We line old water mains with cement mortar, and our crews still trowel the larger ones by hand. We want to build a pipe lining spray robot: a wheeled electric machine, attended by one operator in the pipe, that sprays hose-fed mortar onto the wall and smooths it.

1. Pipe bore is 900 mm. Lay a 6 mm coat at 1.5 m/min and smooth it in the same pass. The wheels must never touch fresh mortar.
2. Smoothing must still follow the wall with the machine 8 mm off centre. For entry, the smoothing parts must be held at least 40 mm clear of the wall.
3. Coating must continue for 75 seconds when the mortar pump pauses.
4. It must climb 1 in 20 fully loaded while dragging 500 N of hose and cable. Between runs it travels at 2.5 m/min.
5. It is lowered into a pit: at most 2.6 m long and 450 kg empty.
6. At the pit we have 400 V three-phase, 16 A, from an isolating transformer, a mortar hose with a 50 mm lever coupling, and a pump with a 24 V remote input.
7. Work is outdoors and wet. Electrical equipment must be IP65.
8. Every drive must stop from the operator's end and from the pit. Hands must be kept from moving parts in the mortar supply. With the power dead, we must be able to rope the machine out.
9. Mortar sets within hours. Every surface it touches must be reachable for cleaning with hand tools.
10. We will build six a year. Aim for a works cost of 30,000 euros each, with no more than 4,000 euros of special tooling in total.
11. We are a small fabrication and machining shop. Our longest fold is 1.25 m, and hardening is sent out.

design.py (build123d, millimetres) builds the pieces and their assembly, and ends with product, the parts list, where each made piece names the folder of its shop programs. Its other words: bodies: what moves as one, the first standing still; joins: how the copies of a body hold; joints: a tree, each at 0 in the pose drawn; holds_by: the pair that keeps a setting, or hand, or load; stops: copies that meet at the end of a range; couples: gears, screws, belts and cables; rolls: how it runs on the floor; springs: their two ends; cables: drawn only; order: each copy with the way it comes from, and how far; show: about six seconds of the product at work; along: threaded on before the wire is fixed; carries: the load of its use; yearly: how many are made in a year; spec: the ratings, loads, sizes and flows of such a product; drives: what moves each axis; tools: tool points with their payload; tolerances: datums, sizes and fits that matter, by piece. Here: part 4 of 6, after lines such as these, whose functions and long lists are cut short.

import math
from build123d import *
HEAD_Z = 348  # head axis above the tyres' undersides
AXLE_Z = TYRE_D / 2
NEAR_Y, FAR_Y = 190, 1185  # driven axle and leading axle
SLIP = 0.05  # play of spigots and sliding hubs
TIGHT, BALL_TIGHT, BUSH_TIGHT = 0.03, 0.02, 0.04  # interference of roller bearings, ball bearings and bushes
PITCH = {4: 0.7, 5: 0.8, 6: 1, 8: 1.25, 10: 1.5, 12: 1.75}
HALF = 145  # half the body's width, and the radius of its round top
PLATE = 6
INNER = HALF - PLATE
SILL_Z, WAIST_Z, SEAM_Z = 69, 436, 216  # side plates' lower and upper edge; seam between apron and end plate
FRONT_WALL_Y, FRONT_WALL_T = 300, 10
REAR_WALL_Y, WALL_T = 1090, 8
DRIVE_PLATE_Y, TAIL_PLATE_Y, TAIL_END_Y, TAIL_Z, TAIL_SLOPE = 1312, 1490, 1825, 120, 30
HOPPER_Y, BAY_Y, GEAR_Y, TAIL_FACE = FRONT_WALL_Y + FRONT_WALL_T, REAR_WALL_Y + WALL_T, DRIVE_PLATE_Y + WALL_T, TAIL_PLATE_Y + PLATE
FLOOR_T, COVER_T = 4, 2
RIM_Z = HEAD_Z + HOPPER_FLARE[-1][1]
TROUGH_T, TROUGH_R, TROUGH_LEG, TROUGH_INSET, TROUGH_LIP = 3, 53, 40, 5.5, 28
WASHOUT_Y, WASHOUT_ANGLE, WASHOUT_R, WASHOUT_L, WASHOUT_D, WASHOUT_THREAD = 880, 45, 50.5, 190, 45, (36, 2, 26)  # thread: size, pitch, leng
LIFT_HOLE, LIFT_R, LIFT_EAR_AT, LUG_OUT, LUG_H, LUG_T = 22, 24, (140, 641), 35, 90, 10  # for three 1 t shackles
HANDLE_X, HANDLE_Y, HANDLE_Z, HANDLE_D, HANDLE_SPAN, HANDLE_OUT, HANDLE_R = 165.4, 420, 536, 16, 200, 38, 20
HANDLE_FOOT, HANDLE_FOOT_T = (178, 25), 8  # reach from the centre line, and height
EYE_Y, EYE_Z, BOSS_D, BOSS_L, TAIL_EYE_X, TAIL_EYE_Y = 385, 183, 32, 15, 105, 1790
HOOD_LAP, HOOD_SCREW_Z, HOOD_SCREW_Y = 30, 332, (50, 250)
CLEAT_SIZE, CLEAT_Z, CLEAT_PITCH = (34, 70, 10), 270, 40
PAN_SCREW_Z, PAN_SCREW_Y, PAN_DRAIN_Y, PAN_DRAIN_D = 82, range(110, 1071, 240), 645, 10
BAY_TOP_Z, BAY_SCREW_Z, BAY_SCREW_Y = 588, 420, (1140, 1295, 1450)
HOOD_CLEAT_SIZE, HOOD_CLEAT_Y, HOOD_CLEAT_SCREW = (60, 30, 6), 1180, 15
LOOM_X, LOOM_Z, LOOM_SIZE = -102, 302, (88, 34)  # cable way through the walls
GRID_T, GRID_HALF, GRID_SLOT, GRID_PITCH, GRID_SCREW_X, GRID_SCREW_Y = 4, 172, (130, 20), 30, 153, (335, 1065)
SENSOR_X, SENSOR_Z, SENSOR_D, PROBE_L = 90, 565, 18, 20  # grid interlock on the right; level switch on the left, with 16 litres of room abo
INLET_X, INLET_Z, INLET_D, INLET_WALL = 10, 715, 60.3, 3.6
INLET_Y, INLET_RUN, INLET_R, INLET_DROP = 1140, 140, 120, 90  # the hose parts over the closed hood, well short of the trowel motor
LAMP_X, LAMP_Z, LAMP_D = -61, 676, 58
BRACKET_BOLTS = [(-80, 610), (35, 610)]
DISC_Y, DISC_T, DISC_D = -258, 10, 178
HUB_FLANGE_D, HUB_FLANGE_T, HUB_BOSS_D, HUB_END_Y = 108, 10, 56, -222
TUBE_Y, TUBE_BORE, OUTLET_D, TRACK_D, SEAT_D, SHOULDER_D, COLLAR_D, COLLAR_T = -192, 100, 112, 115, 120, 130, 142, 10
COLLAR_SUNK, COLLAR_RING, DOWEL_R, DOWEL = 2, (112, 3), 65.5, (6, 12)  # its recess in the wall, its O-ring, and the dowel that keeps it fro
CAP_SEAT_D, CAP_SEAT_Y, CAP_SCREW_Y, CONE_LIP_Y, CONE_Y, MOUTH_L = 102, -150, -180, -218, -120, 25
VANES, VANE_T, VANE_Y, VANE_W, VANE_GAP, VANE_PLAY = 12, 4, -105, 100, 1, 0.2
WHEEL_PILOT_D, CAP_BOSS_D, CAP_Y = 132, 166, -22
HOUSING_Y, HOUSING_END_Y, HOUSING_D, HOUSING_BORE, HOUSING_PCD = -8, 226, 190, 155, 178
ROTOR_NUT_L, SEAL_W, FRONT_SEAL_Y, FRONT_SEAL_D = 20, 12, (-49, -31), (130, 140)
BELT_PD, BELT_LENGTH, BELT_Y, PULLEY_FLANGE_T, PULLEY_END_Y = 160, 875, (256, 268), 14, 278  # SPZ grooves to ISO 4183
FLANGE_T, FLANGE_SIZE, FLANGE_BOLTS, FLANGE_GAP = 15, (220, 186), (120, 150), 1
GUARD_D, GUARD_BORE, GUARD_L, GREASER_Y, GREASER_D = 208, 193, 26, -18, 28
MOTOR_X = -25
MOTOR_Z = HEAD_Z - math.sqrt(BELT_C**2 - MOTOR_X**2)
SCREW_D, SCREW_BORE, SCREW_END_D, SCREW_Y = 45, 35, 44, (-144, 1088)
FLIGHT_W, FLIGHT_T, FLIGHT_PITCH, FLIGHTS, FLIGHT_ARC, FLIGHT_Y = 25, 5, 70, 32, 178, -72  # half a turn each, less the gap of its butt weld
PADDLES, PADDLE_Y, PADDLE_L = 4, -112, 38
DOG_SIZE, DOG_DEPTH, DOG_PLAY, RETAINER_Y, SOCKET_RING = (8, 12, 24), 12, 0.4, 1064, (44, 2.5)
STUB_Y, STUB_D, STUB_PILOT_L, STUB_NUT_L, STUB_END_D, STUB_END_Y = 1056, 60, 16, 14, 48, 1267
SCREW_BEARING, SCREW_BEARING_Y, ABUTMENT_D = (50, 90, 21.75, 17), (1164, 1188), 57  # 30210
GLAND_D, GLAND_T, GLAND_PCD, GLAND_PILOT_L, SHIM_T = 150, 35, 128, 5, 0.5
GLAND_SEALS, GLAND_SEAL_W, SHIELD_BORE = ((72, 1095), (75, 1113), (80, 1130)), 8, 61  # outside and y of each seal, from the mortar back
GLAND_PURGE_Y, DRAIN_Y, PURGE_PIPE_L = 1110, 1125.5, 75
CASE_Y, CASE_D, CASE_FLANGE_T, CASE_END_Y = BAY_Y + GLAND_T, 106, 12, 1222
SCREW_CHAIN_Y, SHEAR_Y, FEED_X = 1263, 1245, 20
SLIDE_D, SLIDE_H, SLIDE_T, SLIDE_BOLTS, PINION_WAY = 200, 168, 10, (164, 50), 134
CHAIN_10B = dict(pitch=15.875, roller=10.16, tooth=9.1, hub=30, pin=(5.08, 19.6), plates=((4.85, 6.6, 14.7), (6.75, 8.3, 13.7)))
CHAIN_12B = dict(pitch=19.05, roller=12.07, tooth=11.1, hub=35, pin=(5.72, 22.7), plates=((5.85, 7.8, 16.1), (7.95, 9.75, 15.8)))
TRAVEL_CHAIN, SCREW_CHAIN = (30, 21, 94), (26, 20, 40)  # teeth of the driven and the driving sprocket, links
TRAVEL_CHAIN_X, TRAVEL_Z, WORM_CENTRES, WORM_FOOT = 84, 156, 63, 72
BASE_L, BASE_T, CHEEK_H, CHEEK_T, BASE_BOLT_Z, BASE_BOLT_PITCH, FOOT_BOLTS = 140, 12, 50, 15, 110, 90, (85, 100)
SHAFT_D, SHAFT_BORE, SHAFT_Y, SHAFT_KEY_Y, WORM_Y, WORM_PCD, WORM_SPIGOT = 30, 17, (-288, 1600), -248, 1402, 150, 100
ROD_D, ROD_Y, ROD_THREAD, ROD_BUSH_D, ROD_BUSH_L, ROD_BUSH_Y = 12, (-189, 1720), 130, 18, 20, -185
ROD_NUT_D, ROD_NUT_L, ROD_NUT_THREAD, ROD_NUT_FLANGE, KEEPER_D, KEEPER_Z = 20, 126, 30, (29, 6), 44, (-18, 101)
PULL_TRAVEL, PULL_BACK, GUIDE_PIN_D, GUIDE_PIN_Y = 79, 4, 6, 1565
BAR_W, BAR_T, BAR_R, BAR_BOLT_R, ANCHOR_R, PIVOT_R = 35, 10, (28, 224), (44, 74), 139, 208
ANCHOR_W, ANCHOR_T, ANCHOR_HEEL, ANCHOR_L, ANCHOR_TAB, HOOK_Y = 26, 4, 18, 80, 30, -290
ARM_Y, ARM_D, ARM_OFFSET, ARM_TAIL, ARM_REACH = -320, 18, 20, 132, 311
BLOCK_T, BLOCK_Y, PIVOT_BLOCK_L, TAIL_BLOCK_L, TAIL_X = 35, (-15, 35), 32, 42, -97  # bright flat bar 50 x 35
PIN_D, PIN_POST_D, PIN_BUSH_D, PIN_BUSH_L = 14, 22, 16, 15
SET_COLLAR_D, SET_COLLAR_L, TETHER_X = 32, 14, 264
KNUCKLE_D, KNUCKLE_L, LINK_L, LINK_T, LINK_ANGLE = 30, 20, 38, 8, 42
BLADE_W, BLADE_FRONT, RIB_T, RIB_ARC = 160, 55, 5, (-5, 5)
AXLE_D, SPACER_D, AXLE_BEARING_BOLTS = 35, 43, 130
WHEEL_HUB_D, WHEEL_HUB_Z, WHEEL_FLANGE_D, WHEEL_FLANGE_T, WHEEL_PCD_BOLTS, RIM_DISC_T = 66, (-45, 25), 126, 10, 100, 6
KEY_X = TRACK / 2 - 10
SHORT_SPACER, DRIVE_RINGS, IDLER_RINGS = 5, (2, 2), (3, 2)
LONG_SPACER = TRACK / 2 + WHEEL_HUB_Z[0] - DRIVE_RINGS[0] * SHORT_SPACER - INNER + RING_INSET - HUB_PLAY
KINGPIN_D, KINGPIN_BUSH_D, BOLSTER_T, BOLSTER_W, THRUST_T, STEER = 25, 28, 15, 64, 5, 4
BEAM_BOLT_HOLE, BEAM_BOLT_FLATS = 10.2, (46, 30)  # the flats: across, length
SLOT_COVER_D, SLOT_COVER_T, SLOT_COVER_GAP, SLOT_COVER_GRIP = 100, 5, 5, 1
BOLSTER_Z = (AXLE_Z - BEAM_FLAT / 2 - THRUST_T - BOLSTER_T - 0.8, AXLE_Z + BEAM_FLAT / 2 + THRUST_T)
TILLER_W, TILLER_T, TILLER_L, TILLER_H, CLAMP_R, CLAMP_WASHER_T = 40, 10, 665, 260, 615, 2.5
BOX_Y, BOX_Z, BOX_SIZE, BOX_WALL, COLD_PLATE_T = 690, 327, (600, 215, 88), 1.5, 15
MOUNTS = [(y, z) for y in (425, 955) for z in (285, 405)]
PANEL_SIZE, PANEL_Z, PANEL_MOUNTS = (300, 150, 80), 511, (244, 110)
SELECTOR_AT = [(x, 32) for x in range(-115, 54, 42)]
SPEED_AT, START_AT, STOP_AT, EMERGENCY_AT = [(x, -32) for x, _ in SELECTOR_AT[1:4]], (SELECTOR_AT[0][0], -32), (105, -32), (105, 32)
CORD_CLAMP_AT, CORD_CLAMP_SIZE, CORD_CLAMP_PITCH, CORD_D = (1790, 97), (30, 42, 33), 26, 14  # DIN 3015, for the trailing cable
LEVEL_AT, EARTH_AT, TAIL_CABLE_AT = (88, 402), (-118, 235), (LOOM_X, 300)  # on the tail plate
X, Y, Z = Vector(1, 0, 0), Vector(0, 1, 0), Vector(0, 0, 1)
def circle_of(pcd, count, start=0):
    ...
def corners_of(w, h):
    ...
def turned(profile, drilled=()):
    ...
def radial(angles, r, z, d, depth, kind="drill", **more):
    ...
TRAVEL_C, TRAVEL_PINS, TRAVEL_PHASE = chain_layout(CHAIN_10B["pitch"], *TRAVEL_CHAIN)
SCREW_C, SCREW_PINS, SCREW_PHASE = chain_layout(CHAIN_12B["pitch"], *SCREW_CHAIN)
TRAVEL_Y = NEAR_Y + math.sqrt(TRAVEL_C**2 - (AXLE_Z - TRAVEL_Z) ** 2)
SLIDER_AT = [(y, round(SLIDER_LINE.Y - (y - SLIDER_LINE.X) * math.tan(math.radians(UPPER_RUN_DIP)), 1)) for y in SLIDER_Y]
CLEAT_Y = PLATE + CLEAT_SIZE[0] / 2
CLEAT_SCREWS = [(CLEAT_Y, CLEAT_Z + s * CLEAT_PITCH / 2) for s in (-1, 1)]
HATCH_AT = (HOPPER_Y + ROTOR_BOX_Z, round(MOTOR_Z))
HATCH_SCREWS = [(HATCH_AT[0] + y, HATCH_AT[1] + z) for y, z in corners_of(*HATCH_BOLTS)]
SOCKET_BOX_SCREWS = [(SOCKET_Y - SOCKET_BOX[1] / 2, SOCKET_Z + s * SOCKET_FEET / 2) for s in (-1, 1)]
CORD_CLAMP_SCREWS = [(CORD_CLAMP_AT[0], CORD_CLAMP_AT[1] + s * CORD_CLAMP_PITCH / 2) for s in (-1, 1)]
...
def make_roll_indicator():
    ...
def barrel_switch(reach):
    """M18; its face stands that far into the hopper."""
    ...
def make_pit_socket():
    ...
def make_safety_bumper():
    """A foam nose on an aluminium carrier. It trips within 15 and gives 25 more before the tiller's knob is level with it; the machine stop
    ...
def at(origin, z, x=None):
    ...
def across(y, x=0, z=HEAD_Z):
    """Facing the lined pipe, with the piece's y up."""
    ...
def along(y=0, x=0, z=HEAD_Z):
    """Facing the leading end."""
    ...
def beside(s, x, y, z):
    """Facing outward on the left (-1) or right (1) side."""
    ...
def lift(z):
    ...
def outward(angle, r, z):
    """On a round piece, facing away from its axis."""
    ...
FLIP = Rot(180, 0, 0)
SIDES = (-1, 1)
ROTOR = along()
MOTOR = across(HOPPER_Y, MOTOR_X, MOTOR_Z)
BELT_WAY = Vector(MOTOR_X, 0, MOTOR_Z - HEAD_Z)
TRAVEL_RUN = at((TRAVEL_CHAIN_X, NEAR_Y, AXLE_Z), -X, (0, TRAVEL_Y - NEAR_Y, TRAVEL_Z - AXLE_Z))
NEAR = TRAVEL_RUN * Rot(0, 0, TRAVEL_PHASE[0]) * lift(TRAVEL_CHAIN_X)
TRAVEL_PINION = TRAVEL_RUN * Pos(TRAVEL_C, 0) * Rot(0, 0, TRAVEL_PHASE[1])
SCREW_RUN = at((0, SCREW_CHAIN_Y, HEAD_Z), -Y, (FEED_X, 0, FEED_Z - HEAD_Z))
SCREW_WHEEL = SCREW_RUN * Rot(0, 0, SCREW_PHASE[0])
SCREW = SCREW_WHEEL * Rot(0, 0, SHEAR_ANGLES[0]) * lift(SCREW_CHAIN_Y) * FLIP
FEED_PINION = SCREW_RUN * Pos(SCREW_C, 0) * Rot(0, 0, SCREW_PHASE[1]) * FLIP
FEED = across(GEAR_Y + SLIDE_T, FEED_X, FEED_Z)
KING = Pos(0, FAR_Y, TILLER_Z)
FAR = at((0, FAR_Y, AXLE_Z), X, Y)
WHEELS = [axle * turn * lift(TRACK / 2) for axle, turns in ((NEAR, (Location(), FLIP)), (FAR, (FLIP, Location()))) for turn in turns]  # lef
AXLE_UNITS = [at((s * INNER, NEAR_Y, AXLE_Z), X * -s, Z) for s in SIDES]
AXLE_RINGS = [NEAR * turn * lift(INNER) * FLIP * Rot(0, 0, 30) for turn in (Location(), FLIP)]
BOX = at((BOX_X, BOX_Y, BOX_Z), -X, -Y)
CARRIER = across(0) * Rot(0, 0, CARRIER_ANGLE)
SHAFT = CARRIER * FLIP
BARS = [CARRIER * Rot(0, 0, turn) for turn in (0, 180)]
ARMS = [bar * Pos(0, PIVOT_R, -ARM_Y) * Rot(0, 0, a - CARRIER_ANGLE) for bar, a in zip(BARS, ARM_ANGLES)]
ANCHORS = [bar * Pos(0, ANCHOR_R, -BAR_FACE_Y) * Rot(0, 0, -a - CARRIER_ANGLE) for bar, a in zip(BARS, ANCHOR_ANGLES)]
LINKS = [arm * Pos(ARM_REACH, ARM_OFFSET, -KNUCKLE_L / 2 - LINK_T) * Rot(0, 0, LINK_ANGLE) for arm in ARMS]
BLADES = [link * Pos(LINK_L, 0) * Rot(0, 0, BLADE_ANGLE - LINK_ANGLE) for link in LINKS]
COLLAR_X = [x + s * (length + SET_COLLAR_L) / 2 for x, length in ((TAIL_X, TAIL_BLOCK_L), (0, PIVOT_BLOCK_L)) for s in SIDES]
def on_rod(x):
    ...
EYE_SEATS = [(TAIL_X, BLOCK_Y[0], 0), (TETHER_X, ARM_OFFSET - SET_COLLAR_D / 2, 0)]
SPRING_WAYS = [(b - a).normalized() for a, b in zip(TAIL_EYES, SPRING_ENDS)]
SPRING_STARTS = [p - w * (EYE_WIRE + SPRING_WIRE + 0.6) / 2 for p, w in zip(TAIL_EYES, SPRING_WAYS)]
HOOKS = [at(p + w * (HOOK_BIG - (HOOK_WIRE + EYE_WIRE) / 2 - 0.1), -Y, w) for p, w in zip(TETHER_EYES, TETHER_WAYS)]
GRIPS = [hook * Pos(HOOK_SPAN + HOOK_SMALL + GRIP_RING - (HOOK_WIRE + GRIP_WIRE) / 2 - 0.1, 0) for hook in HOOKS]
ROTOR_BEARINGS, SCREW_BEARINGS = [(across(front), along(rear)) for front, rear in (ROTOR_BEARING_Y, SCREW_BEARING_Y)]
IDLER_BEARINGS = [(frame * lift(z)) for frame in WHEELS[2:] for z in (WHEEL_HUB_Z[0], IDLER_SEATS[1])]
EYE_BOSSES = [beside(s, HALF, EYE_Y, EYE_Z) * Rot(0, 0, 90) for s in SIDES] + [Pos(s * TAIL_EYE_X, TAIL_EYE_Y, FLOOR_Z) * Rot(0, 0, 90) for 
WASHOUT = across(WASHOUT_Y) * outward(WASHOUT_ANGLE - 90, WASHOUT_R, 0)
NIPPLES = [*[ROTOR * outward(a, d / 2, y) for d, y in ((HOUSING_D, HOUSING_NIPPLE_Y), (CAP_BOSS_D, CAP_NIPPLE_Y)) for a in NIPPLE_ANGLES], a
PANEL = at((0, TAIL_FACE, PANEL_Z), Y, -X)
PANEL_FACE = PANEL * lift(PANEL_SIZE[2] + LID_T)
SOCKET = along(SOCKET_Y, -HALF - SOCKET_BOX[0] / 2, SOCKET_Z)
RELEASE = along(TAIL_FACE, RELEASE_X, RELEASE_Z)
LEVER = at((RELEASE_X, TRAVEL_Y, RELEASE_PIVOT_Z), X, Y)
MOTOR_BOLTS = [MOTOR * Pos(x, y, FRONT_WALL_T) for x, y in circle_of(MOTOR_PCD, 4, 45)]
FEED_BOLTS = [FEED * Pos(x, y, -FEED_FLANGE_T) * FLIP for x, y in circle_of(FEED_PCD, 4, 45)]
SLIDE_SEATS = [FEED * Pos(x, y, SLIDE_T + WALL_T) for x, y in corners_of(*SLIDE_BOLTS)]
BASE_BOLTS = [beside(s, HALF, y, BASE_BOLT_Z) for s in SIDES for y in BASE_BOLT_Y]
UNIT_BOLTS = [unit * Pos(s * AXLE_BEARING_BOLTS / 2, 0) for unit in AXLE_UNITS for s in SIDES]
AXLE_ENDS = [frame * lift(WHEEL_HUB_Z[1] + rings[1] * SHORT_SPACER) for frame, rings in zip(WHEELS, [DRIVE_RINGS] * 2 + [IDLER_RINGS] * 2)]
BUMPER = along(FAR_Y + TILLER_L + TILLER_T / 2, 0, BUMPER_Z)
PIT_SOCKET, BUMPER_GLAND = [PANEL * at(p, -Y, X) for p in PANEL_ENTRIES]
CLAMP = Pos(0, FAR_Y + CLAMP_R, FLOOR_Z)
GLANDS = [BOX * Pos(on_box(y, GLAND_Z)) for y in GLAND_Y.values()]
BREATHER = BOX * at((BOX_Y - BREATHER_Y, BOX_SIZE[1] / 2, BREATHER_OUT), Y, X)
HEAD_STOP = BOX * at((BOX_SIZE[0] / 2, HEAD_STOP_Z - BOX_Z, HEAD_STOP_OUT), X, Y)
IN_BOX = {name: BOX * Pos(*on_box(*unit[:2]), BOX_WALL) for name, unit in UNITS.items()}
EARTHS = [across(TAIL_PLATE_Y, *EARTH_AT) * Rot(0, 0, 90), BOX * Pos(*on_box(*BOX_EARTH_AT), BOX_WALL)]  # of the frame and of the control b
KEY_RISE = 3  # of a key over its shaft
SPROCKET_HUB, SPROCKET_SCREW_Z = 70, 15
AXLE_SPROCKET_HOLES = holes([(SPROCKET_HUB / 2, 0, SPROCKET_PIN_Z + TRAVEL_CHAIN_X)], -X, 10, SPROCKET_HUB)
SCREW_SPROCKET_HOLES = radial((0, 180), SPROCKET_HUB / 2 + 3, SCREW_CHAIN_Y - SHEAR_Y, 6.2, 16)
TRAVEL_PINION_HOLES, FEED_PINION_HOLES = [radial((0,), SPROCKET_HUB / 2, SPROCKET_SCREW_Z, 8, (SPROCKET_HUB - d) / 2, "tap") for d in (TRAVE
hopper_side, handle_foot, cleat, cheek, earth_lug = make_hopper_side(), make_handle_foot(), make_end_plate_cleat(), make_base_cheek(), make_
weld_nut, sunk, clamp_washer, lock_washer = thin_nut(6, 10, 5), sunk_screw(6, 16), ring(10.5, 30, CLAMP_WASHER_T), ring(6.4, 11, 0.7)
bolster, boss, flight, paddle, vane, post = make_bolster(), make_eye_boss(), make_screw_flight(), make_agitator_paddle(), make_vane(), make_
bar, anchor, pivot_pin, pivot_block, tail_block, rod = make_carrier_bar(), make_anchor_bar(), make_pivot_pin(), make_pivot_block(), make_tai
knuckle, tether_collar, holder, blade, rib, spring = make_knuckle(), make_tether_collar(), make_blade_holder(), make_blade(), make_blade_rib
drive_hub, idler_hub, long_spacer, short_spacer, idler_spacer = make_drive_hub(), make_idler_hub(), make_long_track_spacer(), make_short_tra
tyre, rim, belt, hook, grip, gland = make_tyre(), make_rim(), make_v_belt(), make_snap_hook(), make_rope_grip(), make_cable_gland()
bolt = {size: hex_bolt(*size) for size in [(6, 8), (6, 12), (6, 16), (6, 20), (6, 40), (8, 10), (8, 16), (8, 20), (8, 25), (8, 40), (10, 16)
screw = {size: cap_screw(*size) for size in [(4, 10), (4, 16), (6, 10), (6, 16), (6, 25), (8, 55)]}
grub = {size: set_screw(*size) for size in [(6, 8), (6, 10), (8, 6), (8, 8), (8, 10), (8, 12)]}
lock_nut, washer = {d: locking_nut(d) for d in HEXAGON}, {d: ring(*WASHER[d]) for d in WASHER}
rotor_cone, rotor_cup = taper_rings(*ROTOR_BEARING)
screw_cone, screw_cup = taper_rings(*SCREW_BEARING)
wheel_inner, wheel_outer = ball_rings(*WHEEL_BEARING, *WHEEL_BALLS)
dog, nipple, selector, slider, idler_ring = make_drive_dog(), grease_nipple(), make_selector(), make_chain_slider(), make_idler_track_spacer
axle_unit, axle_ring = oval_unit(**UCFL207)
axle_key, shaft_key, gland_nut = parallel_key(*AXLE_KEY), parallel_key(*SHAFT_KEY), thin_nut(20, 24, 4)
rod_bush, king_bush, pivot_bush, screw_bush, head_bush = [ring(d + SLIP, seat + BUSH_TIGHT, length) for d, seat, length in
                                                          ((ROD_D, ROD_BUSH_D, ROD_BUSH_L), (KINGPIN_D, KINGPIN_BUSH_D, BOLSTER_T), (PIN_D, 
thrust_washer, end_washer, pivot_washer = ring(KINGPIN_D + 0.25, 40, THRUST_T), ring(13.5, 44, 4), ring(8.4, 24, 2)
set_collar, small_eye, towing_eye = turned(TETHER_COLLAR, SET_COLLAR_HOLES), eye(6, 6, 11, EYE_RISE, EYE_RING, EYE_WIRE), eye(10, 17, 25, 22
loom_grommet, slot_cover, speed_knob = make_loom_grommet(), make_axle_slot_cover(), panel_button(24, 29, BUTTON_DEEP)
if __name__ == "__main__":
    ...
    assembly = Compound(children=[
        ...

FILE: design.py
        across(GEAR_Y) * make_drive_plate(),  # Drive plate-1
        across(TAIL_FACE) * make_tail_plate(),  # Tail plate-1
        along(TAIL_FACE) * make_shaft_guard(),  # Shaft guard-1
        Pos(0, FAR_Y, SILL_Z) * make_tail_floor(),  # Tail floor-1
        *[Pos(0, FAR_Y, z) * bolster for z in BOLSTER_Z],  # Bolster

        Pos(HANDLE_X, HANDLE_Y, HANDLE_Z) * make_hopper_handle(),  # Hopper handle-1
        *[across(HANDLE_Y + (s * HANDLE_SPAN + HANDLE_FOOT_T) / 2) * handle_foot for s in SIDES],  # Handle foot
        at((-LUG_T / 2, HOPPER_Y, RIM_Z), X, Y) * make_lifting_lug(),  # Lifting lug-1
        *[p * boss for p in EYE_BOSSES],  # Eye boss
        *[p * lift(BOSS_L) * towing_eye for p in EYE_BOSSES],  # Towing eye
        WASHOUT * make_washout_socket(),  # Washout socket-1
        WASHOUT * lift(STOPPER_SEAT - WASHOUT_RING_T) * ring(STOPPER_RELIEF[1][0], WASHOUT_D, WASHOUT_RING_T),  # Washout seal ring-1
        WASHOUT * make_washout_plug(),  # Washout plug-1
        lift(RIM_Z - GRID_T) * make_hopper_grid(),  # Hopper grid-1
        *[Pos(x, y, RIM_Z) * bolt[6, 12] for x, y in GRID_SCREWS],  # Grid screw
        *[Pos(x, y, RIM_Z - GRID_T - TROUGH_T) * FLIP * weld_nut for x, y in GRID_SCREWS],  # Weld nut
        lift(RIM_Z - GRID_T) * make_inlet_cover(),  # Inlet cover-1
        across(BAY_Y + WALL_T, 0, 0) * make_inlet_bracket(),  # Inlet bracket-1
        Pos(INLET_X, INLET_Y, INLET_Z) * make_inlet_bend(),  # Inlet bend-1
        along(INLET_Y, INLET_X, INLET_Z) * make_hose_coupling(),  # Hose coupling-1
        *[along(BAY_Y + WALL_T, x, z) * bolt[8, 16] for x, z in BRACKET_BOLTS],  # Bracket bolt
        # Covers
        across(PLATE) * make_end_plate(),  # End plate-1
        *[beside(s, INNER - 0.1 - CLEAT_SIZE[2], CLEAT_Y, CLEAT_Z) * cleat for s in SIDES],  # End plate cleat
        *[beside(s, HALF, y, z) * bolt[6, 16] for s in SIDES for y, z in CLEAT_SCREWS],  # Cleat screw
        across(FRONT_WALL_Y - 1) * make_head_hood(),  # Head hood-1
        across(0) * make_labyrinth_ring(),  # Labyrinth ring-1
        across(0) * outward(90, GUARD_D / 2, -GREASER_Y) * make_grease_cup(),  # Grease cup-1
        across(BAY_Y, 0, 0) * make_belly_pan(),  # Belly pan-1
        beside(1, HALF, *HATCH_AT) * make_motor_hatch(),  # Motor hatch-1
        *[beside(1, HALF + COVER_T, y, z) * bolt[6, 8] for y, z in HATCH_SCREWS],  # Hatch screw
        across(TAIL_FACE, 0, 0) * make_drive_hood(),  # Drive hood-1
        across(TAIL_FACE, 0, 0) * make_chain_hood(),  # Chain hood-1
        Pos(WORM_CENTRES, HOOD_CLEAT_Y, BAY_TOP_Z - HOOD_CLEAT_SIZE[2]) * make_hood_cleat(),  # Hood cleat-1
        *[beside(s, HALF + COVER_T, y, HOOD_SCREW_Z) * bolt[6, 8] for s in SIDES for y in HOOD_SCREW_Y],  # Head hood screw
        *[beside(s, HALF + COVER_T, y, PAN_SCREW_Z) * bolt[6, 8] for s in SIDES for y in PAN_SCREW_Y],  # Pan screw
        *[beside(s, HALF + COVER_T, y, BAY_SCREW_Z) * bolt[6, 8] for s in SIDES for y in BAY_SCREW_Y],  # Drive hood screw
        Pos(WORM_CENTRES + HOOD_CLEAT_SCREW, HOOD_CLEAT_Y, BAY_TOP_Z + COVER_T) * bolt[6, 8],  # Hood cleat screw-1
        # Feed tube and rotor
        along() * make_feed_tube(),  # Feed tube-1
        along(COLLAR_Y[1] + COLLAR_GROOVE[1] / 2) * o_ring(*COLLAR_RING),  # Collar O-ring-1
        along(COLLAR_Y[1] - DOWEL[1] / 2 + 1, 0, HEAD_Z - DOWEL_R) * turned([(0, 0), (DOWEL[0], 0, 0.6), (*DOWEL, 0.6), (0, DOWEL[1])]),  # Collar dowel-1
        along(FLANGE_Y) * make_tube_flange(),  # Tube flange-1
        *[across(FLANGE_Y) * Pos(p) * bolt[10, 25] for p in corners_of(*FLANGE_BOLTS)],  # Flange bolt, thread lock
        *[p * rotor_cone for p in ROTOR_BEARINGS],  # Rotor bearing cone
        *[p * rotor_cup for p in ROTOR_BEARINGS],  # Rotor bearing cup
        along(CONE_SPACER_Y) * make_cone_spacer(),  # Cone spacer-1
        across(ROTOR_NUT_Y) * shaft_nut(SEAT_D, 155, ROTOR_NUT_L, True),  # Rotor lock nut-1
        ROTOR * make_rotor_housing(),  # Rotor housing-1
        ROTOR * make_rotor_cap(),  # Rotor cap-1
        ROTOR * make_rotor_pulley(),  # Rotor pulley-1
        across(FRONT_SEAL_Y[0] + SEAL_W) * lip_seal(TRACK_D, FRONT_SEAL_D[0], SEAL_W),  # Rotor front seal-1
        across(FRONT_SEAL_Y[1] + SEAL_W) * lip_seal(TRACK_D, FRONT_SEAL_D[1], SEAL_W),  # Rotor second seal-1
        *[p * nipple for p in NIPPLES],  # Grease nipple
        across(HOUSING_END_Y + SEAL_W) * lip_seal(SHOULDER_D, PULLEY_SEAL_D, SEAL_W),  # Rotor rear seal-1
        *[ROTOR * Pos(x, y, CAP_Y) * FLIP * screw[6, 25] for x, y in HOUSING_SCREWS],  # Rotor cap screw, thread lock
        *[ROTOR * Pos(x, y, PULLEY_FACE_Y) * screw[6, 25] for x, y in HOUSING_SCREWS],  # Rotor pulley screw, thread lock
        ROTOR * lift(INNER_PLATE_Y) * make_inner_rotor_plate(),  # Inner rotor plate-1
        ROTOR * lift(OUTER_PLATE_Y) * make_outer_rotor_plate(),  # Outer rotor plate-1
        *[ROTOR * Rot(0, 0, 360 * k / VANES) * at(Z * (VANE_Y - VANE_PLAY / 2), Y, Z) * vane for k in range(VANES)],  # Vane
        *[ROTOR * Pos(x, y, INNER_PLATE_Y) * FLIP * post for x, y in TIE_PLACES],  # Rotor post
        *[ROTOR * Pos(x, y, OUTER_PLATE_Y) * FLIP * lock_nut[8] for x, y in TIE_PLACES],  # Rotor post nut
        along() * make_deflector_cone(),  # Deflector cone-1
        *[along() * outward(a, OUTLET_D / 2, CAP_SCREW_Y) * sunk for a in CAP_SCREW_ANGLES],  # Deflector screw, thread lock
        along(CHAMBER_Y[0]) * lip_seal(*HEAD_SEALS[0]),  # Screw head seal-1
        along(SCREW_BUSH_Y + SCREW_BUSH[2]) * lip_seal(*HEAD_SEALS[1]),  # Screw second seal-1
        along(SCREW_BUSH_Y) * screw_bush,  # Screw bush-1
        along(HEAD_BUSH_Y) * head_bush,  # Head bush-1
        across(HEAD_BUSH_Y) * lip_seal(*SHAFT_SEAL),  # Trowel shaft seal-1
        # Rotor drive
        MOTOR * make_rotor_motor(),  # Rotor motor-1
        MOTOR * keyed_shaft(MOTOR_SHAFT_D, -196, 60, 8, 40, 38),  # Rotor motor shaft-1
        *[p * washer[10] for p in MOTOR_BOLTS],  # Motor washer
        *[p * lift(WASHER[10][2]) * bolt[10, 25] for p in MOTOR_BOLTS],  # Motor bolt, thread lock
        along(0, MOTOR_X, MOTOR_Z) * make_motor_pulley(),  # Motor pulley-1
        along(0, MOTOR_X, MOTOR_Z) * outward(0, MOTOR_SHAFT_D / 2 + KEY_RISE + 10, MOTOR_PULLEY_Y[1] - 7) * grub[6, 10],  # Pulley set screw-1
        *[at((0, y, HEAD_Z), Y, BELT_WAY) * belt for y in BELT_Y],  # V-belt
        # Feed screw and its drive
        SCREW * make_screw_tube(),  # Screw tube-1
        *[SCREW * lift(FLIGHT_Y + k * FLIGHT_PITCH / 2) * Rot(0, 0, 180 * k) * flight for k in range(FLIGHTS)],  # Screw flight
        *[SCREW * Rot(0, 0, a) * at((SCREW_D / 2, 0, PADDLE_Y), Y, Z) * paddle for a in PADDLE_ANGLES],  # Agitator paddle
        *[SCREW * Rot(0, 0, a) * Pos(SCREW_D / 2, 0, STUB_Y + DOG_DEPTH - 1) * dog for a in DOG_ANGLES],  # Drive dog
        SCREW * make_screw_nose(),  # Screw nose-1
        SCREW * make_screw_stub(),  # Screw stub-1
        SCREW * lift(SOCKET_RING_Y) * o_ring(*SOCKET_RING),  # Socket O-ring-1
        SCREW * outward(0, STUB_D / 2, RETAINER_Y) * bolt[8, 10],  # Screw retainer, thread lock-1
        along() * make_seal_gland(),  # Seal gland-1
        across(BAY_Y) * make_gland_shim(),  # Gland shim-1
        across(SHIELD_Y + GLAND_SEAL_W) * lip_seal(STUB_D, PURGED_SEAL_D, GLAND_SEAL_W),  # Gland purged seal-1
        across(GREASE_SEAL_Y + GLAND_SEAL_W) * lip_seal(STUB_D, GREASE_SEAL_D, GLAND_SEAL_W),  # Gland seal-1
        along(BEARING_SEAL_Y) * lip_seal(STUB_D, BEARING_SEAL_D, GLAND_SEAL_W),  # Screw bearing seal-1
        along() * outward(0, GLAND_D / 2, GLAND_PURGE_Y) * grease_nipple(PURGE_PIPE_L),  # Gland grease nipple-1
        along() * make_screw_bearing_housing(),  # Screw bearing housing-1
        *[along(CASE_Y + CASE_FLANGE_T) * Pos(p) * screw[8, 55] for p in GLAND_BOLTS],  # Gland screw
        *[p * screw_cone for p in SCREW_BEARINGS],  # Screw bearing cone
        *[p * screw_cup for p in SCREW_BEARINGS],  # Screw bearing cup
        SCREW * lift(STUB_NUT_Y) * shaft_nut(SCREW_BEARING[0], 70, STUB_NUT_L, False),  # Screw lock nut-1
        across(CASE_END_Y) * lip_seal(70, SCREW_BEARING[1], 10),  # Screw rear seal-1
        SCREW_WHEEL * sprocket(CHAIN_12B, SCREW_CHAIN[0], STUB_END_D, SPROCKET_HUB + 6, SCREW_SPROCKET_HOLES),  # Screw sprocket-1
        *[SCREW * outward(a, SPROCKET_HUB / 2 + 3, SHEAR_Y) * bolt[6, 20] for a in SHEAR_ANGLES],  # Shear screw, thread lock
        FEED * make_feed_gear_motor(),  # Feed gear motor-1
        FEED_PINION * lift(GEAR_Y + SLIDE_T - SCREW_CHAIN_Y) * FLIP * keyed_shaft(FEED_SHAFT_D, -100, 70, 10, 40, 48),  # Feed gear shaft-1
        FEED * make_motor_slide(),  # Motor slide-1
        *[p * bolt[8, 20] for p in FEED_BOLTS],  # Feed motor bolt, thread lock
        *[p * washer[10] for p in SLIDE_SEATS],  # Slide washer
        *[p * lift(WASHER[10][2]) * bolt[10, 20] for p in SLIDE_SEATS],  # Slide bolt, thread lock
        FEED_PINION * sprocket(CHAIN_12B, SCREW_CHAIN[1], FEED_SHAFT_D, SPROCKET_HUB, FEED_PINION_HOLES, (10, FEED_SHAFT_D / 2 + 3.3)),  # Feed pinion-1
        FEED_PINION * outward(0, FEED_SHAFT_D / 2 + KEY_RISE + 12, SPROCKET_SCREW_Z) * grub[8, 12],  # Feed pinion set screw-1
        SCREW_RUN * roller_chain(CHAIN_12B, SCREW_PINS),  # Feed chain-1
        # Trowel shaft, its drive and the pull rod
        SHAFT * make_trowel_shaft(),  # Trowel shaft-1
        *[SHAFT * Pos(SHAFT_D / 2 - SHAFT_KEY[3], 0, y) * shaft_key for y in (SHAFT_KEY_Y, WORM_Y)],  # Shaft key
        across(GEAR_Y) * make_trowel_gear_motor(),  # Trowel gear motor-1
        SHAFT * make_trowel_gear_sleeve(),  # Trowel gear sleeve-1
        SHAFT * outward(270, SHAFT_GROUND / 2 + 8, SLEEVE_END - 10) * grub[8, 8],  # Sleeve set screw-1
        *[across(DRIVE_PLATE_Y) * Pos(p) * bolt[10, 20] for p in circle_of(WORM_PCD, 4, 45)],  # Trowel motor bolt, thread lock
        SHAFT * make_pull_rod(),  # Pull rod-1
        SHAFT * lift(ROD_Y[0]) * FLIP * make_rope_terminal(),  # Rope terminal-1
        *[SHAFT * lift(y) * rod_bush for y in (ROD_BUSH_Y, SHAFT_Y[1] - ROD_BUSH_L)],  # Rod bush
        SHAFT * at(Z * GUIDE_PIN_Y, X, Y) * spring_pin(GUIDE_PIN_D, 28),  # Guide pin-1
        SHAFT * lift(SHAFT_Y[1]) * make_pull_rod_nut(),  # Pull rod nut-1
        SHAFT * lift(SHAFT_Y[1]) * make_nut_keeper(),  # Nut keeper-1
        *[SHAFT * outward(a, SHAFT_D / 2 - DIMPLE_DEPTH + 10, KEEPER_SCREW_Y) * grub[6, 10] for a in KEEPER_SCREW_ANGLES],  # Keeper set screw
        SHAFT * lift(HANDWHEEL_Y) * make_handwheel(),  # Handwheel-1
        SHAFT * outward(270, ROD_NUT_D / 2 + 8, HANDWHEEL_Y + 8) * grub[6, 8],  # Handwheel set screw-1
        # Trowel carrier
        SHAFT * make_carrier_hub(),  # Carrier hub-1
        SHAFT * make_rope_fairlead(),  # Rope fairlead-1
        SHAFT * outward(270, SHAFT_GROUND / 2 + 10, HUB_SCREW_Y) * grub[6, 10],  # Hub set screw-1
        CARRIER * lift(-HUB_FLANGE_Y) * make_hub_disc(),  # Hub disc-1
        *[SHAFT * Pos(s * BAR_BOLT_R[0], 0, HUB_FLANGE_Y + HUB_FLANGE_T) * bolt[8, 20] for s in SIDES],  # Disc screw, thread lock
        *[p * lift(-DISC_Y) * bar for p in BARS],  # Carrier bar
        *[p * Pos(0, BAR_BOLT_R[0], -BAR_FACE_Y) * bolt[10, 30] for p in BARS],  # Inner bar bolt, thread lock
        *[p * Pos(0, BAR_BOLT_R[1], -BAR_FACE_Y) * bolt[10, 20] for p in BARS],  # Outer bar bolt, thread lock
        *[p * anchor for p in ANCHORS],  # Anchor bar
        *[p * lift(ANCHOR_T) * bolt[10, 30] for p in ANCHORS],  # Anchor bolt
        *[p * lift(-BAR_T) * FLIP * lock_nut[10] for p in ANCHORS],  # Anchor nut
        *[p * Pos(0, PIVOT_R, -BAR_FACE_Y) * pivot_pin for p in BARS],  # Pivot pin
        *[p * Pos(0, PIVOT_R, -DISC_Y) * FLIP * lock_nut[10] for p in BARS],  # Pivot stud nut
        *[p * Pos(0, PIVOT_R, PIN_TOP - BAR_FACE_Y) * pivot_washer for p in BARS],  # Pivot washer
        *[p * Pos(0, PIVOT_R, PIN_TOP - BAR_FACE_Y + 2) * lock_nut[8] for p in BARS],  # Pivot nut
        *[at(p, w, w.cross(Y)) * spring for p, w in zip(SPRING_STARTS, SPRING_WAYS)],  # Trowel spring
        # Arms: upper, then lower
        *[p * pivot_block for p in ARMS],  # Pivot block
        *[p * lift(z) * pivot_bush for p in ARMS for z in (-BLOCK_T / 2, BLOCK_T / 2 - PIN_BUSH_L)],  # Pivot bush
        *[p * Pos(0, ARM_OFFSET) * rod for p in ARMS],  # Arm rod
        *[p * Pos(TAIL_X, 0) * tail_block for p in ARMS],  # Tail block
        *[p * Pos(x, ARM_OFFSET, -ARM_D / 2 - 10) * FLIP * grub[8, 10] for p in ARMS for x in (TAIL_X, 0)],  # Block set screw
        *[p * on_rod(x) * set_collar for p in ARMS for x in COLLAR_X],  # Set collar
        *[p * on_rod(TETHER_X) * tether_collar for p in ARMS],  # Tether collar
        *[p * on_rod(x) * outward(0, ARM_D / 2 + 8, SET_COLLAR_L / 2) * bolt[6, 8] for p in ARMS for x in (*COLLAR_X, TETHER_X)],  # Collar screw, thread lock
        *[p * at(EYE_SEATS[0], -Y, Z) * small_eye for p in ARMS],  # Spring eye
        *[p * at(EYE_SEATS[1], -Y, Z) * small_eye for p in ARMS],  # Tether eye
        *[p * hook for p in HOOKS],  # Snap hook
        *[p * grip for p in GRIPS],  # Rope grip
        *[p * Pos(ARM_REACH, ARM_OFFSET, -KNUCKLE_L / 2) * knuckle for p in ARMS],  # Knuckle
        *[p * holder for p in LINKS],  # Blade holder
        *[p * lift(LINK_T + KNUCKLE_L) * bolt[8, 40] for p in LINKS],  # Knuckle bolt
        *[p * FLIP * lock_nut[8] for p in LINKS],  # Knuckle nut
        *[p * blade for p in BLADES],  # Blade
        *[p * lift(-RIB_T) * rib for p in BLADES],  # Blade rib
        *[p * lift(LINK_T) * bolt[8, 25] for p in BLADES],  # Blade bolt
        *[p * lift(-RIB_T) * FLIP * lock_nut[8] for p in BLADES],  # Blade nut
        # Driven axle and travel drive
        NEAR * make_drive_axle(),  # Drive axle-1
        *[NEAR * Pos(AXLE_D / 2 - AXLE_KEY[3], 0, -s * KEY_X) * axle_key for s in SIDES],  # Axle key
        *[p * axle_unit for p in AXLE_UNITS],  # Axle bearing unit
        *[p * axle_ring for p in AXLE_RINGS],  # Axle bearing ring
        *[p * outward(a, AXLE_D / 2 + 6, UCFL207["high"] - 5.5) * grub[8, 6] for p in AXLE_RINGS for a in (0, 120)],  # Axle bearing set screw
        *[p * lift(-PLATE) * FLIP * bolt[14, 45] for p in UNIT_BOLTS],  # Axle bearing bolt
        *[p * lift(UCFL207["foot"]) * washer[14] for p in UNIT_BOLTS],  # Axle bearing washer
        *[p * lift(UCFL207["foot"] + WASHER[14][2]) * lock_nut[14] for p in UNIT_BOLTS],  # Axle bearing nut
        NEAR * lift(-TRAVEL_CHAIN_X) * sprocket(CHAIN_10B, TRAVEL_CHAIN[0], AXLE_D + SLIP, SPROCKET_HUB, AXLE_SPROCKET_HOLES),  # Axle sprocket-1
        NEAR * at(Z * SPROCKET_PIN_Z, X, Y) * spring_pin(10, SPROCKET_HUB),  # Sprocket pin-1
        Pos(0, TRAVEL_Y, BASE_Z) * make_travel_base(),  # Travel base-1
        *[at((x, TRAVEL_Y, BASE_Z + BASE_T), X, Y) * cheek for x in (-BASE_HALF, BASE_HALF - CHEEK_T)],  # Base cheek
        *[p * washer[12] for p in BASE_BOLTS],  # Base washer
        *[p * lift(WASHER[12][2]) * bolt[12, 25] for p in BASE_BOLTS],  # Base bolt
        at((0, TRAVEL_Y, TRAVEL_Z), X, Y) * make_travel_gear_motor(),  # Travel gear motor-1
        *[Pos(x, TRAVEL_Y + y, BASE_Z) * FLIP * bolt[8, 25] for x, y in corners_of(*FOOT_BOLTS)],  # Foot bolt, thread lock
        TRAVEL_PINION * lift(TRAVEL_CHAIN_X) * FLIP * keyed_shaft(TRAVEL_SHAFT_D, -41, 92, 8, 36, 72),  # Travel gear shaft-1
        TRAVEL_PINION * sprocket(CHAIN_10B, TRAVEL_CHAIN[1], TRAVEL_SHAFT_D, SPROCKET_HUB, TRAVEL_PINION_HOLES, (8, TRAVEL_SHAFT_D / 2 + 3.3)),  # Travel pinion-1
        TRAVEL_PINION * outward(0, TRAVEL_SHAFT_D / 2 + KEY_RISE + 12, SPROCKET_SCREW_Z) * grub[8, 12],  # Travel pinion set screw-1
        TRAVEL_RUN * roller_chain(CHAIN_10B, TRAVEL_PINS),  # Travel chain-1
        *[beside(1, INNER, *p) * FLIP * slider for p in SLIDER_AT],  # Chain slider
        *[beside(1, HALF, *p) * bolt[8, 25] for p in SLIDER_AT],  # Slider bolt
        LEVER * make_clutch_lever(),  # Clutch lever-1

        RELEASE * make_release_guide(),  # Release guide-1
        RELEASE * make_release_handle(),  # Release handle-1
        # Leading axle and steering
        FAR * make_leading_axle(),  # Leading axle-1
        *[beside(s, HALF + SLOT_COVER_GAP, FAR_Y, AXLE_Z) * slot_cover for s in SIDES],  # Axle slot cover
        KING * make_kingpin(),  # Kingpin-1
        across(FAR_Y - BEAM_BOLT_FLATS[0] / 2, 0, AXLE_Z) * bolt[10, 45],  # Kingpin bolt, thread lock-1
        *[Pos(0, FAR_Y, z) * king_bush for z in BOLSTER_Z],  # Kingpin bush
        *[Pos(0, FAR_Y, z) * thrust_washer for z in (BOLSTER_Z[0] + BOLSTER_T, BOLSTER_Z[1] - THRUST_T)],  # Thrust washer
        KING * make_tiller(),  # Tiller-1
        along(FAR_Y + TILLER_L + TILLER_T / 2, 0, TILLER_Z + GRIP_H) * make_tiller_knob(),  # Tiller knob-1
        across(FAR_Y + TILLER_L - TILLER_T / 2, 0, TILLER_Z + GRIP_H) * bolt[10, 25],  # Knob bolt-1
        BUMPER * make_safety_bumper(),  # Safety bumper-1
        *[across(FAR_Y + TILLER_L - TILLER_T / 2, 0, z) * bolt[8, 20] for z in BUMPER_BOLT_Z],  # Bumper bolt
        *[CLAMP * lift(z) * clamp_washer for z in (0, -FLOOR_T - CLAMP_WASHER_T)],  # Clamp washer
        CLAMP * lift(CLAMP_WASHER_T) * Rot(0, 0, 45) * make_clamping_lever(),  # Clamping lever-1
        # Wheels: left and right, driven then leading
        *[p * drive_hub for p in WHEELS[:2]],  # Drive hub
        *[p * lift(track_rings(*DRIVE_RINGS)[0] - LONG_SPACER) * long_spacer for p in WHEELS[:2]],  # Long track spacer
        *[p * lift(z) * short_spacer for p in WHEELS[:2] for z in track_rings(*DRIVE_RINGS)],  # Short track spacer
        *[p * idler_hub for p in WHEELS[2:]],  # Idler hub
        *[p * lift(IDLER_SEATS[0]) * idler_spacer for p in WHEELS[2:]],  # Idler spacer
        *[p * lift(z) * idler_ring for p in WHEELS[2:] for z in track_rings(*IDLER_RINGS)],  # Idler track spacer
        *[p * wheel_inner for p in IDLER_BEARINGS],  # Wheel bearing inner ring
        *[p * wheel_outer for p in IDLER_BEARINGS],  # Wheel bearing outer ring
        *[p * rim for p in WHEELS],  # Rim
        *[p * tyre for p in WHEELS],  # Tyre
        *[p * Pos(x, y, RIM_DISC_T / 2) * bolt[10, 16] for p in WHEELS for x, y in WHEEL_BOLTS],  # Wheel bolt, thread lock
        *[p * end_washer for p in AXLE_ENDS],  # Axle end washer
        *[p * lift(4) * bolt[12, 25] for p in AXLE_ENDS],  # Axle end bolt, thread lock
        # Electrics
        BOX * make_control_box(),  # Control box-1
        BOX * lift(BOX_SIZE[2]) * make_control_box_lid(),  # Control box lid-1
        *[box * Pos(x, y, size[2] + LID_T) * screw[6, 16] for box, size in ((BOX, BOX_SIZE), (PANEL, PANEL_SIZE)) for x, y in lid_screws(size)],  # Lid screw
        BOX * lift(-COLD_PLATE_T) * make_cold_plate(),  # Cold plate-1
        *[BOX * Pos(*on_box(*p), BOX_WALL) * ring(6.2, 11, 1.5) for p in MOUNTS],  # Box washer
        *[BOX * Pos(*on_box(*p), BOX_WALL + 1.5) * screw[6, 25] for p in MOUNTS],  # Box screw
        IN_BOX["rotor"] * box_unit("rotor", 7),  # Rotor inverter-1
        IN_BOX["travel"] * box_unit("travel", 6),  # Travel inverter-1
        IN_BOX["screw"] * box_unit("screw", 7),  # Feed inverter-1
        IN_BOX["trowel"] * box_unit("trowel", 6),  # Trowel inverter-1
        IN_BOX["supply"] * box_unit("supply", 4),  # Power supply-1
        IN_BOX["contactor"] * box_unit("contactor", 5),  # Contactor-1
        IN_BOX["breaker"] * box_unit("breaker", 4),  # Circuit breaker-1
        IN_BOX["safety"] * box_unit("safety", 3),  # Safety relay-1
        IN_BOX["terminals"] * box_unit("terminals", 14),  # Terminal strip-1
        *[BOX * Pos(*p, BOX_WALL + 4) * screw[4, 16] for p in UNIT_SCREWS],  # Unit screw
        *[p * FLIP * gland for p in (*GLANDS, *[PANEL * Pos(g) for g in PANEL_GLANDS_AT], BUMPER_GLAND * FLIP, *[SOCKET * at(g, -X, Z) for g in SOCKET_GLANDS])],  # Cable gland
        BREATHER * make_breather(),  # Breather-1
        HEAD_STOP * panel_button(40, 34, BUTTON_DEEP),  # Head stop button-1
        *[p * gland_nut for p in (*[g * lift(BOX_WALL) for g in GLANDS], BREATHER * lift(-BOX_WALL) * FLIP, along(BAY_Y + WALL_T, LAMP_X, LAMP_Z))],  # Gland nut
        *[p * lift(BOX_WALL) * gland_nut for p in (*[PANEL * Pos(g) for g in PANEL_GLANDS_AT], BUMPER_GLAND * FLIP, PIT_SOCKET * FLIP)],  # Panel gland nut
        PIT_SOCKET * make_pit_socket(),  # Pit socket-1
        *[across(y, LOOM_X, LOOM_Z) * loom_grommet for y in (BAY_Y, GEAR_Y)],  # Loom grommet
        along(TAIL_FACE, *TAIL_CABLE_AT) * gland,  # Feed cable gland-1
        Pos(LAMP_X, LAMP_CABLE_Y, BAY_TOP_Z) * make_lamp_cable_grommet(),  # Lamp cable grommet-1
        across(BAY_Y, LAMP_X, LAMP_Z) * make_lamp_body(),  # Lamp body-1
        across(BAY_Y, LAMP_X, LAMP_Z) * make_lamp_glass(),  # Lamp glass-1
        along(BAY_Y, SENSOR_X, SENSOR_Z) * barrel_switch(0),  # Grid switch-1
        along(BAY_Y, -SENSOR_X, SENSOR_Z) * barrel_switch(PROBE_L),  # Level switch-1
        PANEL * make_panel_box(),  # Panel box-1
        PANEL * lift(PANEL_SIZE[2]) * make_panel_lid(),  # Panel lid-1
        *[PANEL * Pos(x, y, BOX_WALL) * ring(6.2, 11, 1.5) for x, y in PANEL_SCREWS],  # Panel sealing washer
        *[PANEL * Pos(x, y, BOX_WALL + 1.5) * screw[6, 10] for x, y in PANEL_SCREWS],  # Panel screw
        PANEL_FACE * Pos(EMERGENCY_AT) * panel_button(40, 34, BUTTON_DEEP),  # Emergency stop button-1
        PANEL_FACE * Pos(START_AT) * panel_button(24, 22, BUTTON_DEEP),  # Start button-1
        PANEL_FACE * Pos(STOP_AT) * panel_button(24, 24, BUTTON_DEEP),  # Stop button-1
        *[PANEL_FACE * Pos(p) * selector for p in (SELECTOR_AT[0], *SELECTOR_AT[3:])],  # Run selector
        *[PANEL_FACE * Pos(p) * selector for p in SELECTOR_AT[1:3]],  # Direction selector
        *[PANEL_FACE * Pos(p) * speed_knob for p in SPEED_AT],  # Speed potentiometer
        SOCKET * make_inlet_box(),  # Inlet box-1
        *[beside(-1, HALF + 6, y, z) * bolt[6, 12] for y, z in SOCKET_BOX_SCREWS],  # Inlet box screw
        SOCKET * make_power_inlet(),  # Power inlet-1
        *[SOCKET * Pos(x, y, 4) * screw[4, 10] for x, y in SOCKET_SCREWS],  # Inlet screw
        beside(-1, HALF, *CORD_CLAMP_AT) * make_cord_clamp(),  # Cord clamp-1
        *[beside(-1, HALF + CORD_CLAMP_SIZE[2], y, z) * bolt[6, 40] for y, z in CORD_CLAMP_SCREWS],  # Cord clamp screw
        along(TAIL_FACE, *LEVEL_AT) * FLIP * Rot(0, 180, 0) * make_roll_indicator(),  # Roll indicator-1
        *[along(TAIL_FACE + 4, *p) * screw[4, 10] for p in LEVEL_SCREWS],  # Tail plate screw
        *[p * earth_lug for p in EARTHS],  # Earth lug
        *[p * lift(0.8) * lock_washer for p in EARTHS],  # Earth lock washer
        EARTHS[0] * lift(1.5) * bolt[6, 8],  # Frame earth screw-1
        EARTHS[1] * lift(1.5) * bolt[6, 12],  # Box earth screw-1
    ])


# ======================================================================== Product
PAINT, ZINC, BRIGHT = "#8f8b7c paint", "zinc steel", "steel"
MILD, STRONG, C45, ALLOY, STAINLESS = "mild steel S235", "structural steel S355", "steel C45", "alloy steel 42CrMo4", "stainless steel 304"
MADE = {
    (MILD, PAINT): ["Left side plate", "Right side plate", "Apron", "Hopper front wall", "Hopper rear wall", "Hopper trough", "Hopper side", "Drive plate", "Tail plate", "Tail floor", "Bolster", "Hopper handle",
                    "Eye boss", "Washout socket", "Hopper grid", "Inlet bracket", "Inlet bend", "End plate", "End plate cleat", "Head hood", "Labyrinth ring", "Belly pan", "Drive hood", "Chain hood", "Hood cleat",
                    "Hopper front band", "Handle foot", "Motor hatch", "Inlet cover", "Lifting lug", "Shaft guard", "Travel base", "Base cheek", "Motor slide"],
    (MILD, ZINC): ["Hub disc", "Anchor bar", "Pivot block", "Tail block", "Knuckle", "Tether collar", "Blade holder", "Long track spacer", "Short track spacer", "Idler spacer", "Idler track spacer", "Nut keeper", "Tiller"],
    ("brass C360", "brass"): ["Pull rod nut"],
    (STRONG, PAINT): ["Tube flange"],
    (STRONG, ZINC): ["Inner rotor plate", "Outer rotor plate", "Kingpin", "Carrier bar", "Arm rod"],
    (STRONG, BRIGHT): ["Cone spacer", "Trowel shaft", "Screw tube", "Drive dog"],
    (C45, ZINC): ["Rotor cap", "Deflector cone", "Seal gland", "Screw bearing housing", "Carrier hub", "Drive hub", "Idler hub", "Drive axle", "Leading axle", "Rotor housing", "Rotor pulley"],
    (C45, BRIGHT): ["Screw flight", "Agitator paddle"],
    (ALLOY, BRIGHT): ["Feed tube", "Screw nose", "Screw stub", "Rope fairlead"],
    (ALLOY, ZINC): ["Pivot pin", "Rotor post"],
    ("wear steel 450 HB", BRIGHT): ["Vane"],
    ("spring steel", ZINC): ["Trowel spring"],
    (STAINLESS, "stainless steel"): ["Blade", "Blade rib", "Pull rod", "Gland shim"],
    ("aluminium 5052-H32", "aluminium"): ["Cold plate"],
    ("acetal (POM)", "dark grey plastic"): ["Washout plug", "Chain slider"],
    ("rubber", "black rubber"): ["Axle slot cover"],
}
STANDARD = {
    "ISO4017 M6x8": ["Collar screw, thread lock", "Head hood screw", "Pan screw", "Drive hood screw", "Hood cleat screw", "Hatch screw", "Frame earth screw"],
    "ISO4017 M6x12": ["Grid screw", "Inlet box screw", "Box earth screw"], "ISO4017 M6x16": ["Cleat screw"], "ISO4017 M6x40": ["Cord clamp screw"],
    "ISO4017 M6x20": ["Shear screw, thread lock"],  # A2-70: the pair shears at about 400 N m, 1.7 times the drive's peak
    "ISO4017 M8x10": ["Screw retainer, thread lock"], "ISO4017 M8x16": ["Bracket bolt"], "ISO4017 M8x20": ["Disc screw, thread lock", "Feed motor bolt, thread lock", "Bumper bolt"],
    "ISO4017 M8x25": ["Blade bolt", "Foot bolt, thread lock", "Slider bolt"], "ISO4017 M8x40": ["Knuckle bolt"],
    "ISO4017 M10x16": ["Wheel bolt, thread lock"], "ISO4017 M10x20": ["Trowel motor bolt, thread lock", "Outer bar bolt, thread lock", "Slide bolt, thread lock"],
    "ISO4017 M10x25": ["Flange bolt, thread lock", "Motor bolt, thread lock", "Knob bolt"], "ISO4017 M10x45": ["Kingpin bolt, thread lock"],
    "ISO4017 M10x30": ["Inner bar bolt, thread lock", "Anchor bolt"], "ISO4017 M12x25": ["Base bolt", "Axle end bolt, thread lock"], "ISO4017 M14x45": ["Axle bearing bolt"],
    "ISO4762 M4x10": ["Tail plate screw", "Inlet screw"], "ISO4762 M4x16": ["Unit screw"], "ISO4762 M6x10": ["Panel screw"], "ISO4762 M6x16": ["Lid screw"],
    "ISO4762 M6x25": ["Rotor cap screw, thread lock", "Rotor pulley screw, thread lock", "Box screw"], "ISO4762 M8x55": ["Gland screw"], "ISO10642 M6x16": ["Deflector screw, thread lock"],
    # Every set screw and rotor post goes in with thread lock
    "ISO4026 M6x8": ["Handwheel set screw"], "ISO4026 M6x10": ["Pulley set screw", "Hub set screw", "Keeper set screw"], "ISO4026 M8x6": ["Axle bearing set screw"],
    "ISO4026 M8x8": ["Sleeve set screw"], "ISO4026 M8x10": ["Block set screw"], "ISO4026 M8x12": ["Feed pinion set screw", "Travel pinion set screw"],
    "ISO7040 M8": ["Pivot nut", "Knuckle nut", "Blade nut", "Rotor post nut"], "ISO7040 M10": ["Anchor nut", "Pivot stud nut"], "ISO7040 M14": ["Axle bearing nut"],
    "ISO7089 M10": ["Motor washer", "Slide washer"], "ISO7089 M12": ["Base washer"], "ISO7089 M14": ["Axle bearing washer"],
    "ISO2338 6x12": ["Collar dowel"], "ORING 112x3": ["Collar O-ring"], "ORING 44x2.5": ["Socket O-ring"],
}


def xyz(v):
    return [round(c, 3) for c in Vector(v)]


def tapped(rows):
    return [{"male": False, "d": h["d"], "pitch": h["pitch"], "from": xyz(h["at"]), "to": xyz(h["at"] + h["along"] * h["depth"])} for h in rows]


def thread(male, d, pitch, z0, z1):
    return [{"male": male, "d": d, "pitch": pitch, "from": [0, 0, z0], "to": [0, 0, z1]}]


def bought(name, material, finish, grams=None, threads=None):
    return {"bought": name, "material": material, "finish": finish, **({"grams": grams} if grams else {}), **({"threads": threads} if threads else {})}


def seal(size, rubber="NBR", kind="DIN 3760"):
    return bought(f"radial shaft seal {kind} {size}, {rubber}", f"rubber {rubber}", "black rubber")


def seats(band, *places, ra=0.8):
    """Seats and tracks, each by its diameter and z, held to plus or minus the band."""
    return [{"at": [d / 2, 0, z], "size": [-band, band], "ra": ra} for d, z in places]


def tracks(*places):
    """Where a lip seal runs."""
    return seats(TIGHT, *places, ra=0.4)


def fits(grade, *places, ra=1.6):
    """Bores, spigots and shafts, each by its diameter and z, held to an ISO 286 class."""
    return [{"at": [d / 2, 0, z], "size": grade, "ra": ra} for d, z in places]


def pattern(zone, rows):
    """Holes whose axes lie within a zone of that diameter."""
    return [{"at": xyz(h["at"] + h["along"] * h["depth"] / 2), "d": h["d"], "position": zone} for h in rows]


def grubs(unit):
    return tapped(radial((0, 120), unit["rim"] / 2, unit["high"] - 5.5, unit["grub"], (unit["rim"] - unit["bore"]) / 2))


PLANNED = {"Carrier bar": tapped(BAR_HOLES), "Pivot pin": thread(True, 10, 1.5, -2.5, -PIN_STUD) + thread(True, 8, 1.25, PIN_TOP + 1, PIN_TOP + PIN_END),
           "Pull rod": thread(True, ROD_D, PITCH[ROD_D], ROD_Y[1] - ROD_THREAD, ROD_Y[1]) + tapped(PULL_ROD_HOLES[:1]), "Pull rod nut": thread(False, ROD_D, PITCH[ROD_D], 0, ROD_NUT_THREAD),
           "Rotor post": [t for ends in TIE_THREADS for t in thread(True, 8, PITCH[8], *ends)], "Rotor cap": tapped([h for h in ROTOR_CAP_HOLES if h["kind"] == "tap"]),
           "Feed tube": thread(True, SEAT_D, 2, *TUBE_THREAD), "Kingpin": tapped(KINGPIN_HOLES),
           "Washout socket": thread(False, *WASHOUT_THREAD[:2], WASHOUT_THREAD_Z, WASHOUT_L), "Washout plug": thread(True, *WASHOUT_THREAD[:2], STOPPER_THREAD_Z, STOPPER_SEAT - 4)}
ROTOR_MOTOR = "three-phase motor IEC 100L B14, 3 kW, 400 V, 6.3 A, four poles, 1750 rpm at 60 Hz, IP65"
FEED_MOTOR = "helical gear motor 2.2 kW, 400 V, 4.8 A, 1440 rpm, 9.2:1, 130 N m, flange 160 (FF130), shaft 35 x 70, IP65"
TROWEL_MOTOR = "worm gear motor size 63, 0.37 kW, 400 V, 1.1 A, 1400 rpm, 50:1, hollow shaft 30 with slip clutch, with encoder and rain canopy, IP65"
TRAVEL_MOTOR = "planetary and worm gear motor size 63, 0.55 kW, 400 V, 1.4 A, 1800 rpm, 420:1, 150 N m, with encoder, spring brake 5 N m and dog clutch at the output, its lever sprung shut with 3 N m, IP65"
LAMP = "LED work lamp 24 V 10 W, M20 stem with M12 socket, IP67"
BOX_NAME = "sheet steel enclosure 600 x 215 x 90 with sealed screw lid, IP65"
RELEASE_NAME = "pull control with T-handle, without lock, M12, stroke 28, for 2 mm wire rope"
WHEEL = "pneumatic wheel 13 x 5.00-6, 340 x 120, ribbed, steel rim with four holes on 100"
IRON, GREY, BLACK = "cast iron", "#6f7268 paint", "black plastic"
BOUGHT = {
    "Towing eye": bought("eye bolt DIN 580 M10", "steel", ZINC, threads=thread(True, 10, 1.5, 0, -17)),
    "Spring eye": bought("eye bolt M6, eye 14, shank cut to 6", "steel", ZINC, threads=thread(True, 6, 1, 0, -6)),
    "Tether eye": bought("eye bolt M6, eye 14, shank cut to 6", "steel", ZINC, threads=thread(True, 6, 1, 0, -6)),
    "Washout seal ring": bought("flat gasket 33 x 45 x 2.5, EPDM", "rubber EPDM", "black rubber"),
    "Weld nut": bought("hexagon weld nut DIN 929 M6", "steel", PAINT, threads=thread(False, 6, 1, 0, 5)),
    "Hose coupling": bought("mortar hose coupling 50 mm, male half, weld end", "steel", PAINT),
    "Grease cup": bought("grease cup DIN 3411, M10 x 1", "steel", ZINC, 45, thread(True, 10, 1, 0, -6)),
    "Grease nipple": bought("grease nipple DIN 71412 A, M6, straight", "steel", ZINC, 3, thread(True, 6, 1, 0, -5.5)),
    "Gland grease nipple": bought("grease nipple DIN 71412 A, M6, on a hexagon extension 75 long", "steel", ZINC, 35, thread(True, 6, 1, 0, -5.5)),
    "Rotor bearing cone": bought("tapered roller bearing 32924, 120 x 165 x 29", "bearing steel 100Cr6", BRIGHT, 1200),
    "Rotor bearing cup": bought("tapered roller bearing 32924, 120 x 165 x 29", "bearing steel 100Cr6", BRIGHT, 600),
    "Screw bearing cone": bought("tapered roller bearing 30210, 50 x 90 x 21.75", "bearing steel 100Cr6", BRIGHT, 370),
    "Screw bearing cup": bought("tapered roller bearing 30210, 50 x 90 x 21.75", "bearing steel 100Cr6", BRIGHT, 170),
    "Axle bearing unit": bought("oval flanged bearing unit UCFL207, shaft 35", IRON, GREY, 950),
    "Axle bearing ring": bought("oval flanged bearing unit UCFL207, shaft 35", "bearing steel 100Cr6", BRIGHT, 240, grubs(UCFL207)),
    **dict.fromkeys(("Wheel bearing inner ring", "Wheel bearing outer ring"), bought("sealed deep groove ball bearing 6205-2RS, 25 x 52 x 15", "bearing steel 100Cr6", BRIGHT)),
    "Rotor lock nut": bought("self-locking shaft nut KM24, M120 x 2", "steel", BRIGHT, threads=thread(False, SEAT_D, 2, 0, ROTOR_NUT_L)),
    "Screw lock nut": bought("self-locking round nut M50 x 1.5, 70 x 14, ground outside", "steel", BRIGHT, threads=thread(False, SCREW_BEARING[0], 1.5, 0, STUB_NUT_L)),
    # The rotor's lips run at 11 and 12 m/s; with the ports clogged, the screw can press the mortar to 7.5 bar
    "Rotor front seal": seal("115 x 130 x 12", "FKM"), "Rotor second seal": seal("115 x 140 x 12", "FKM"), "Rotor rear seal": seal("130 x 160 x 12", "FKM"),
    "Screw head seal": seal("50 x 80 x 8", kind="for 10 bar,"), "Screw second seal": seal("50 x 62 x 7", kind="for 10 bar,"),
    "Trowel shaft seal": seal("30 x 47 x 7"), "Screw rear seal": seal("70 x 90 x 10"),
    "Gland purged seal": seal("60 x 72 x 8", kind="with stainless spring, DIN 3760"), "Gland seal": seal("60 x 75 x 8"), "Screw bearing seal": seal("60 x 80 x 8"),
    "Screw bush": bought("sintered bronze bush 50 x 60 x 20", "sintered bronze", "bronze"),
    "Head bush": bought("sintered bronze bush 30 x 38 x 20", "sintered bronze", "bronze"),
    "Rod bush": bought("sintered bronze bush 12 x 18 x 20", "sintered bronze", "bronze"),
    "Kingpin bush": bought("wrapped PTFE-lined bush 25 x 28 x 15", "steel", BRIGHT),
    "Thrust washer": bought("sintered bronze thrust washer 25 x 40 x 5", "sintered bronze", "bronze"),
    "Pivot bush": bought("wrapped PTFE-lined bush 14 x 16 x 15", "steel", BRIGHT),
    "Pivot washer": bought("large washer ISO7093 M8, 24 x 2", "steel", ZINC),
    "Clamp washer": bought("large washer ISO7093 M10, 30 x 2.5", "steel", ZINC),
    "Axle end washer": bought("extra large washer ISO7094 M12, 44 x 4", "steel", ZINC),
    "Shaft key": bought("parallel key DIN 6885 A 8 x 7 x 40", C45, BRIGHT), "Axle key": bought("parallel key DIN 6885 A 10 x 8 x 45", C45, BRIGHT),
    "Guide pin": bought("spring pin ISO 8752 6 x 28", "spring steel", "blackened steel"),
    "Sprocket pin": bought("spring pin ISO 8752 10 x 70", "spring steel", "blackened steel"),
    "Rotor motor": bought(ROTOR_MOTOR, "aluminium", GREY, 22000, tapped(MOTOR_HOLES)), "Rotor motor shaft": bought(ROTOR_MOTOR, "steel", BRIGHT),
    "Feed gear motor": bought(FEED_MOTOR, "aluminium", GREY, 29000), "Feed gear shaft": bought(FEED_MOTOR, "steel", BRIGHT),
    "Trowel gear motor": bought(TROWEL_MOTOR, "aluminium", GREY, 12000, tapped(WORM_HOLES)), "Trowel gear sleeve": bought(TROWEL_MOTOR, "steel", BRIGHT, threads=tapped(SLEEVE_HOLES)),
    "Travel gear motor": bought(TRAVEL_MOTOR, "aluminium", GREY, 15000, tapped(TRAVEL_FOOT_HOLES)), "Travel gear shaft": bought(TRAVEL_MOTOR, "steel", BRIGHT),
    "Clutch lever": bought(TRAVEL_MOTOR, "steel", ZINC), "Release guide": bought(RELEASE_NAME, "steel", ZINC, threads=thread(True, 12, PITCH[12], 0, RELEASE_GUIDE_Z[0])), "Release handle": bought(RELEASE_NAME, "steel", "red paint", 70),
    "Motor pulley": bought("V-belt pulley SPZ 160, two grooves, bore 28 with keyway", IRON, "blackened steel", threads=tapped(MOTOR_PULLEY_HOLES)),
    "V-belt": bought("link V-belt SPZ, made up to 875", "TPU", "black rubber"),  # it opens at any link, so it is changed with the head in place
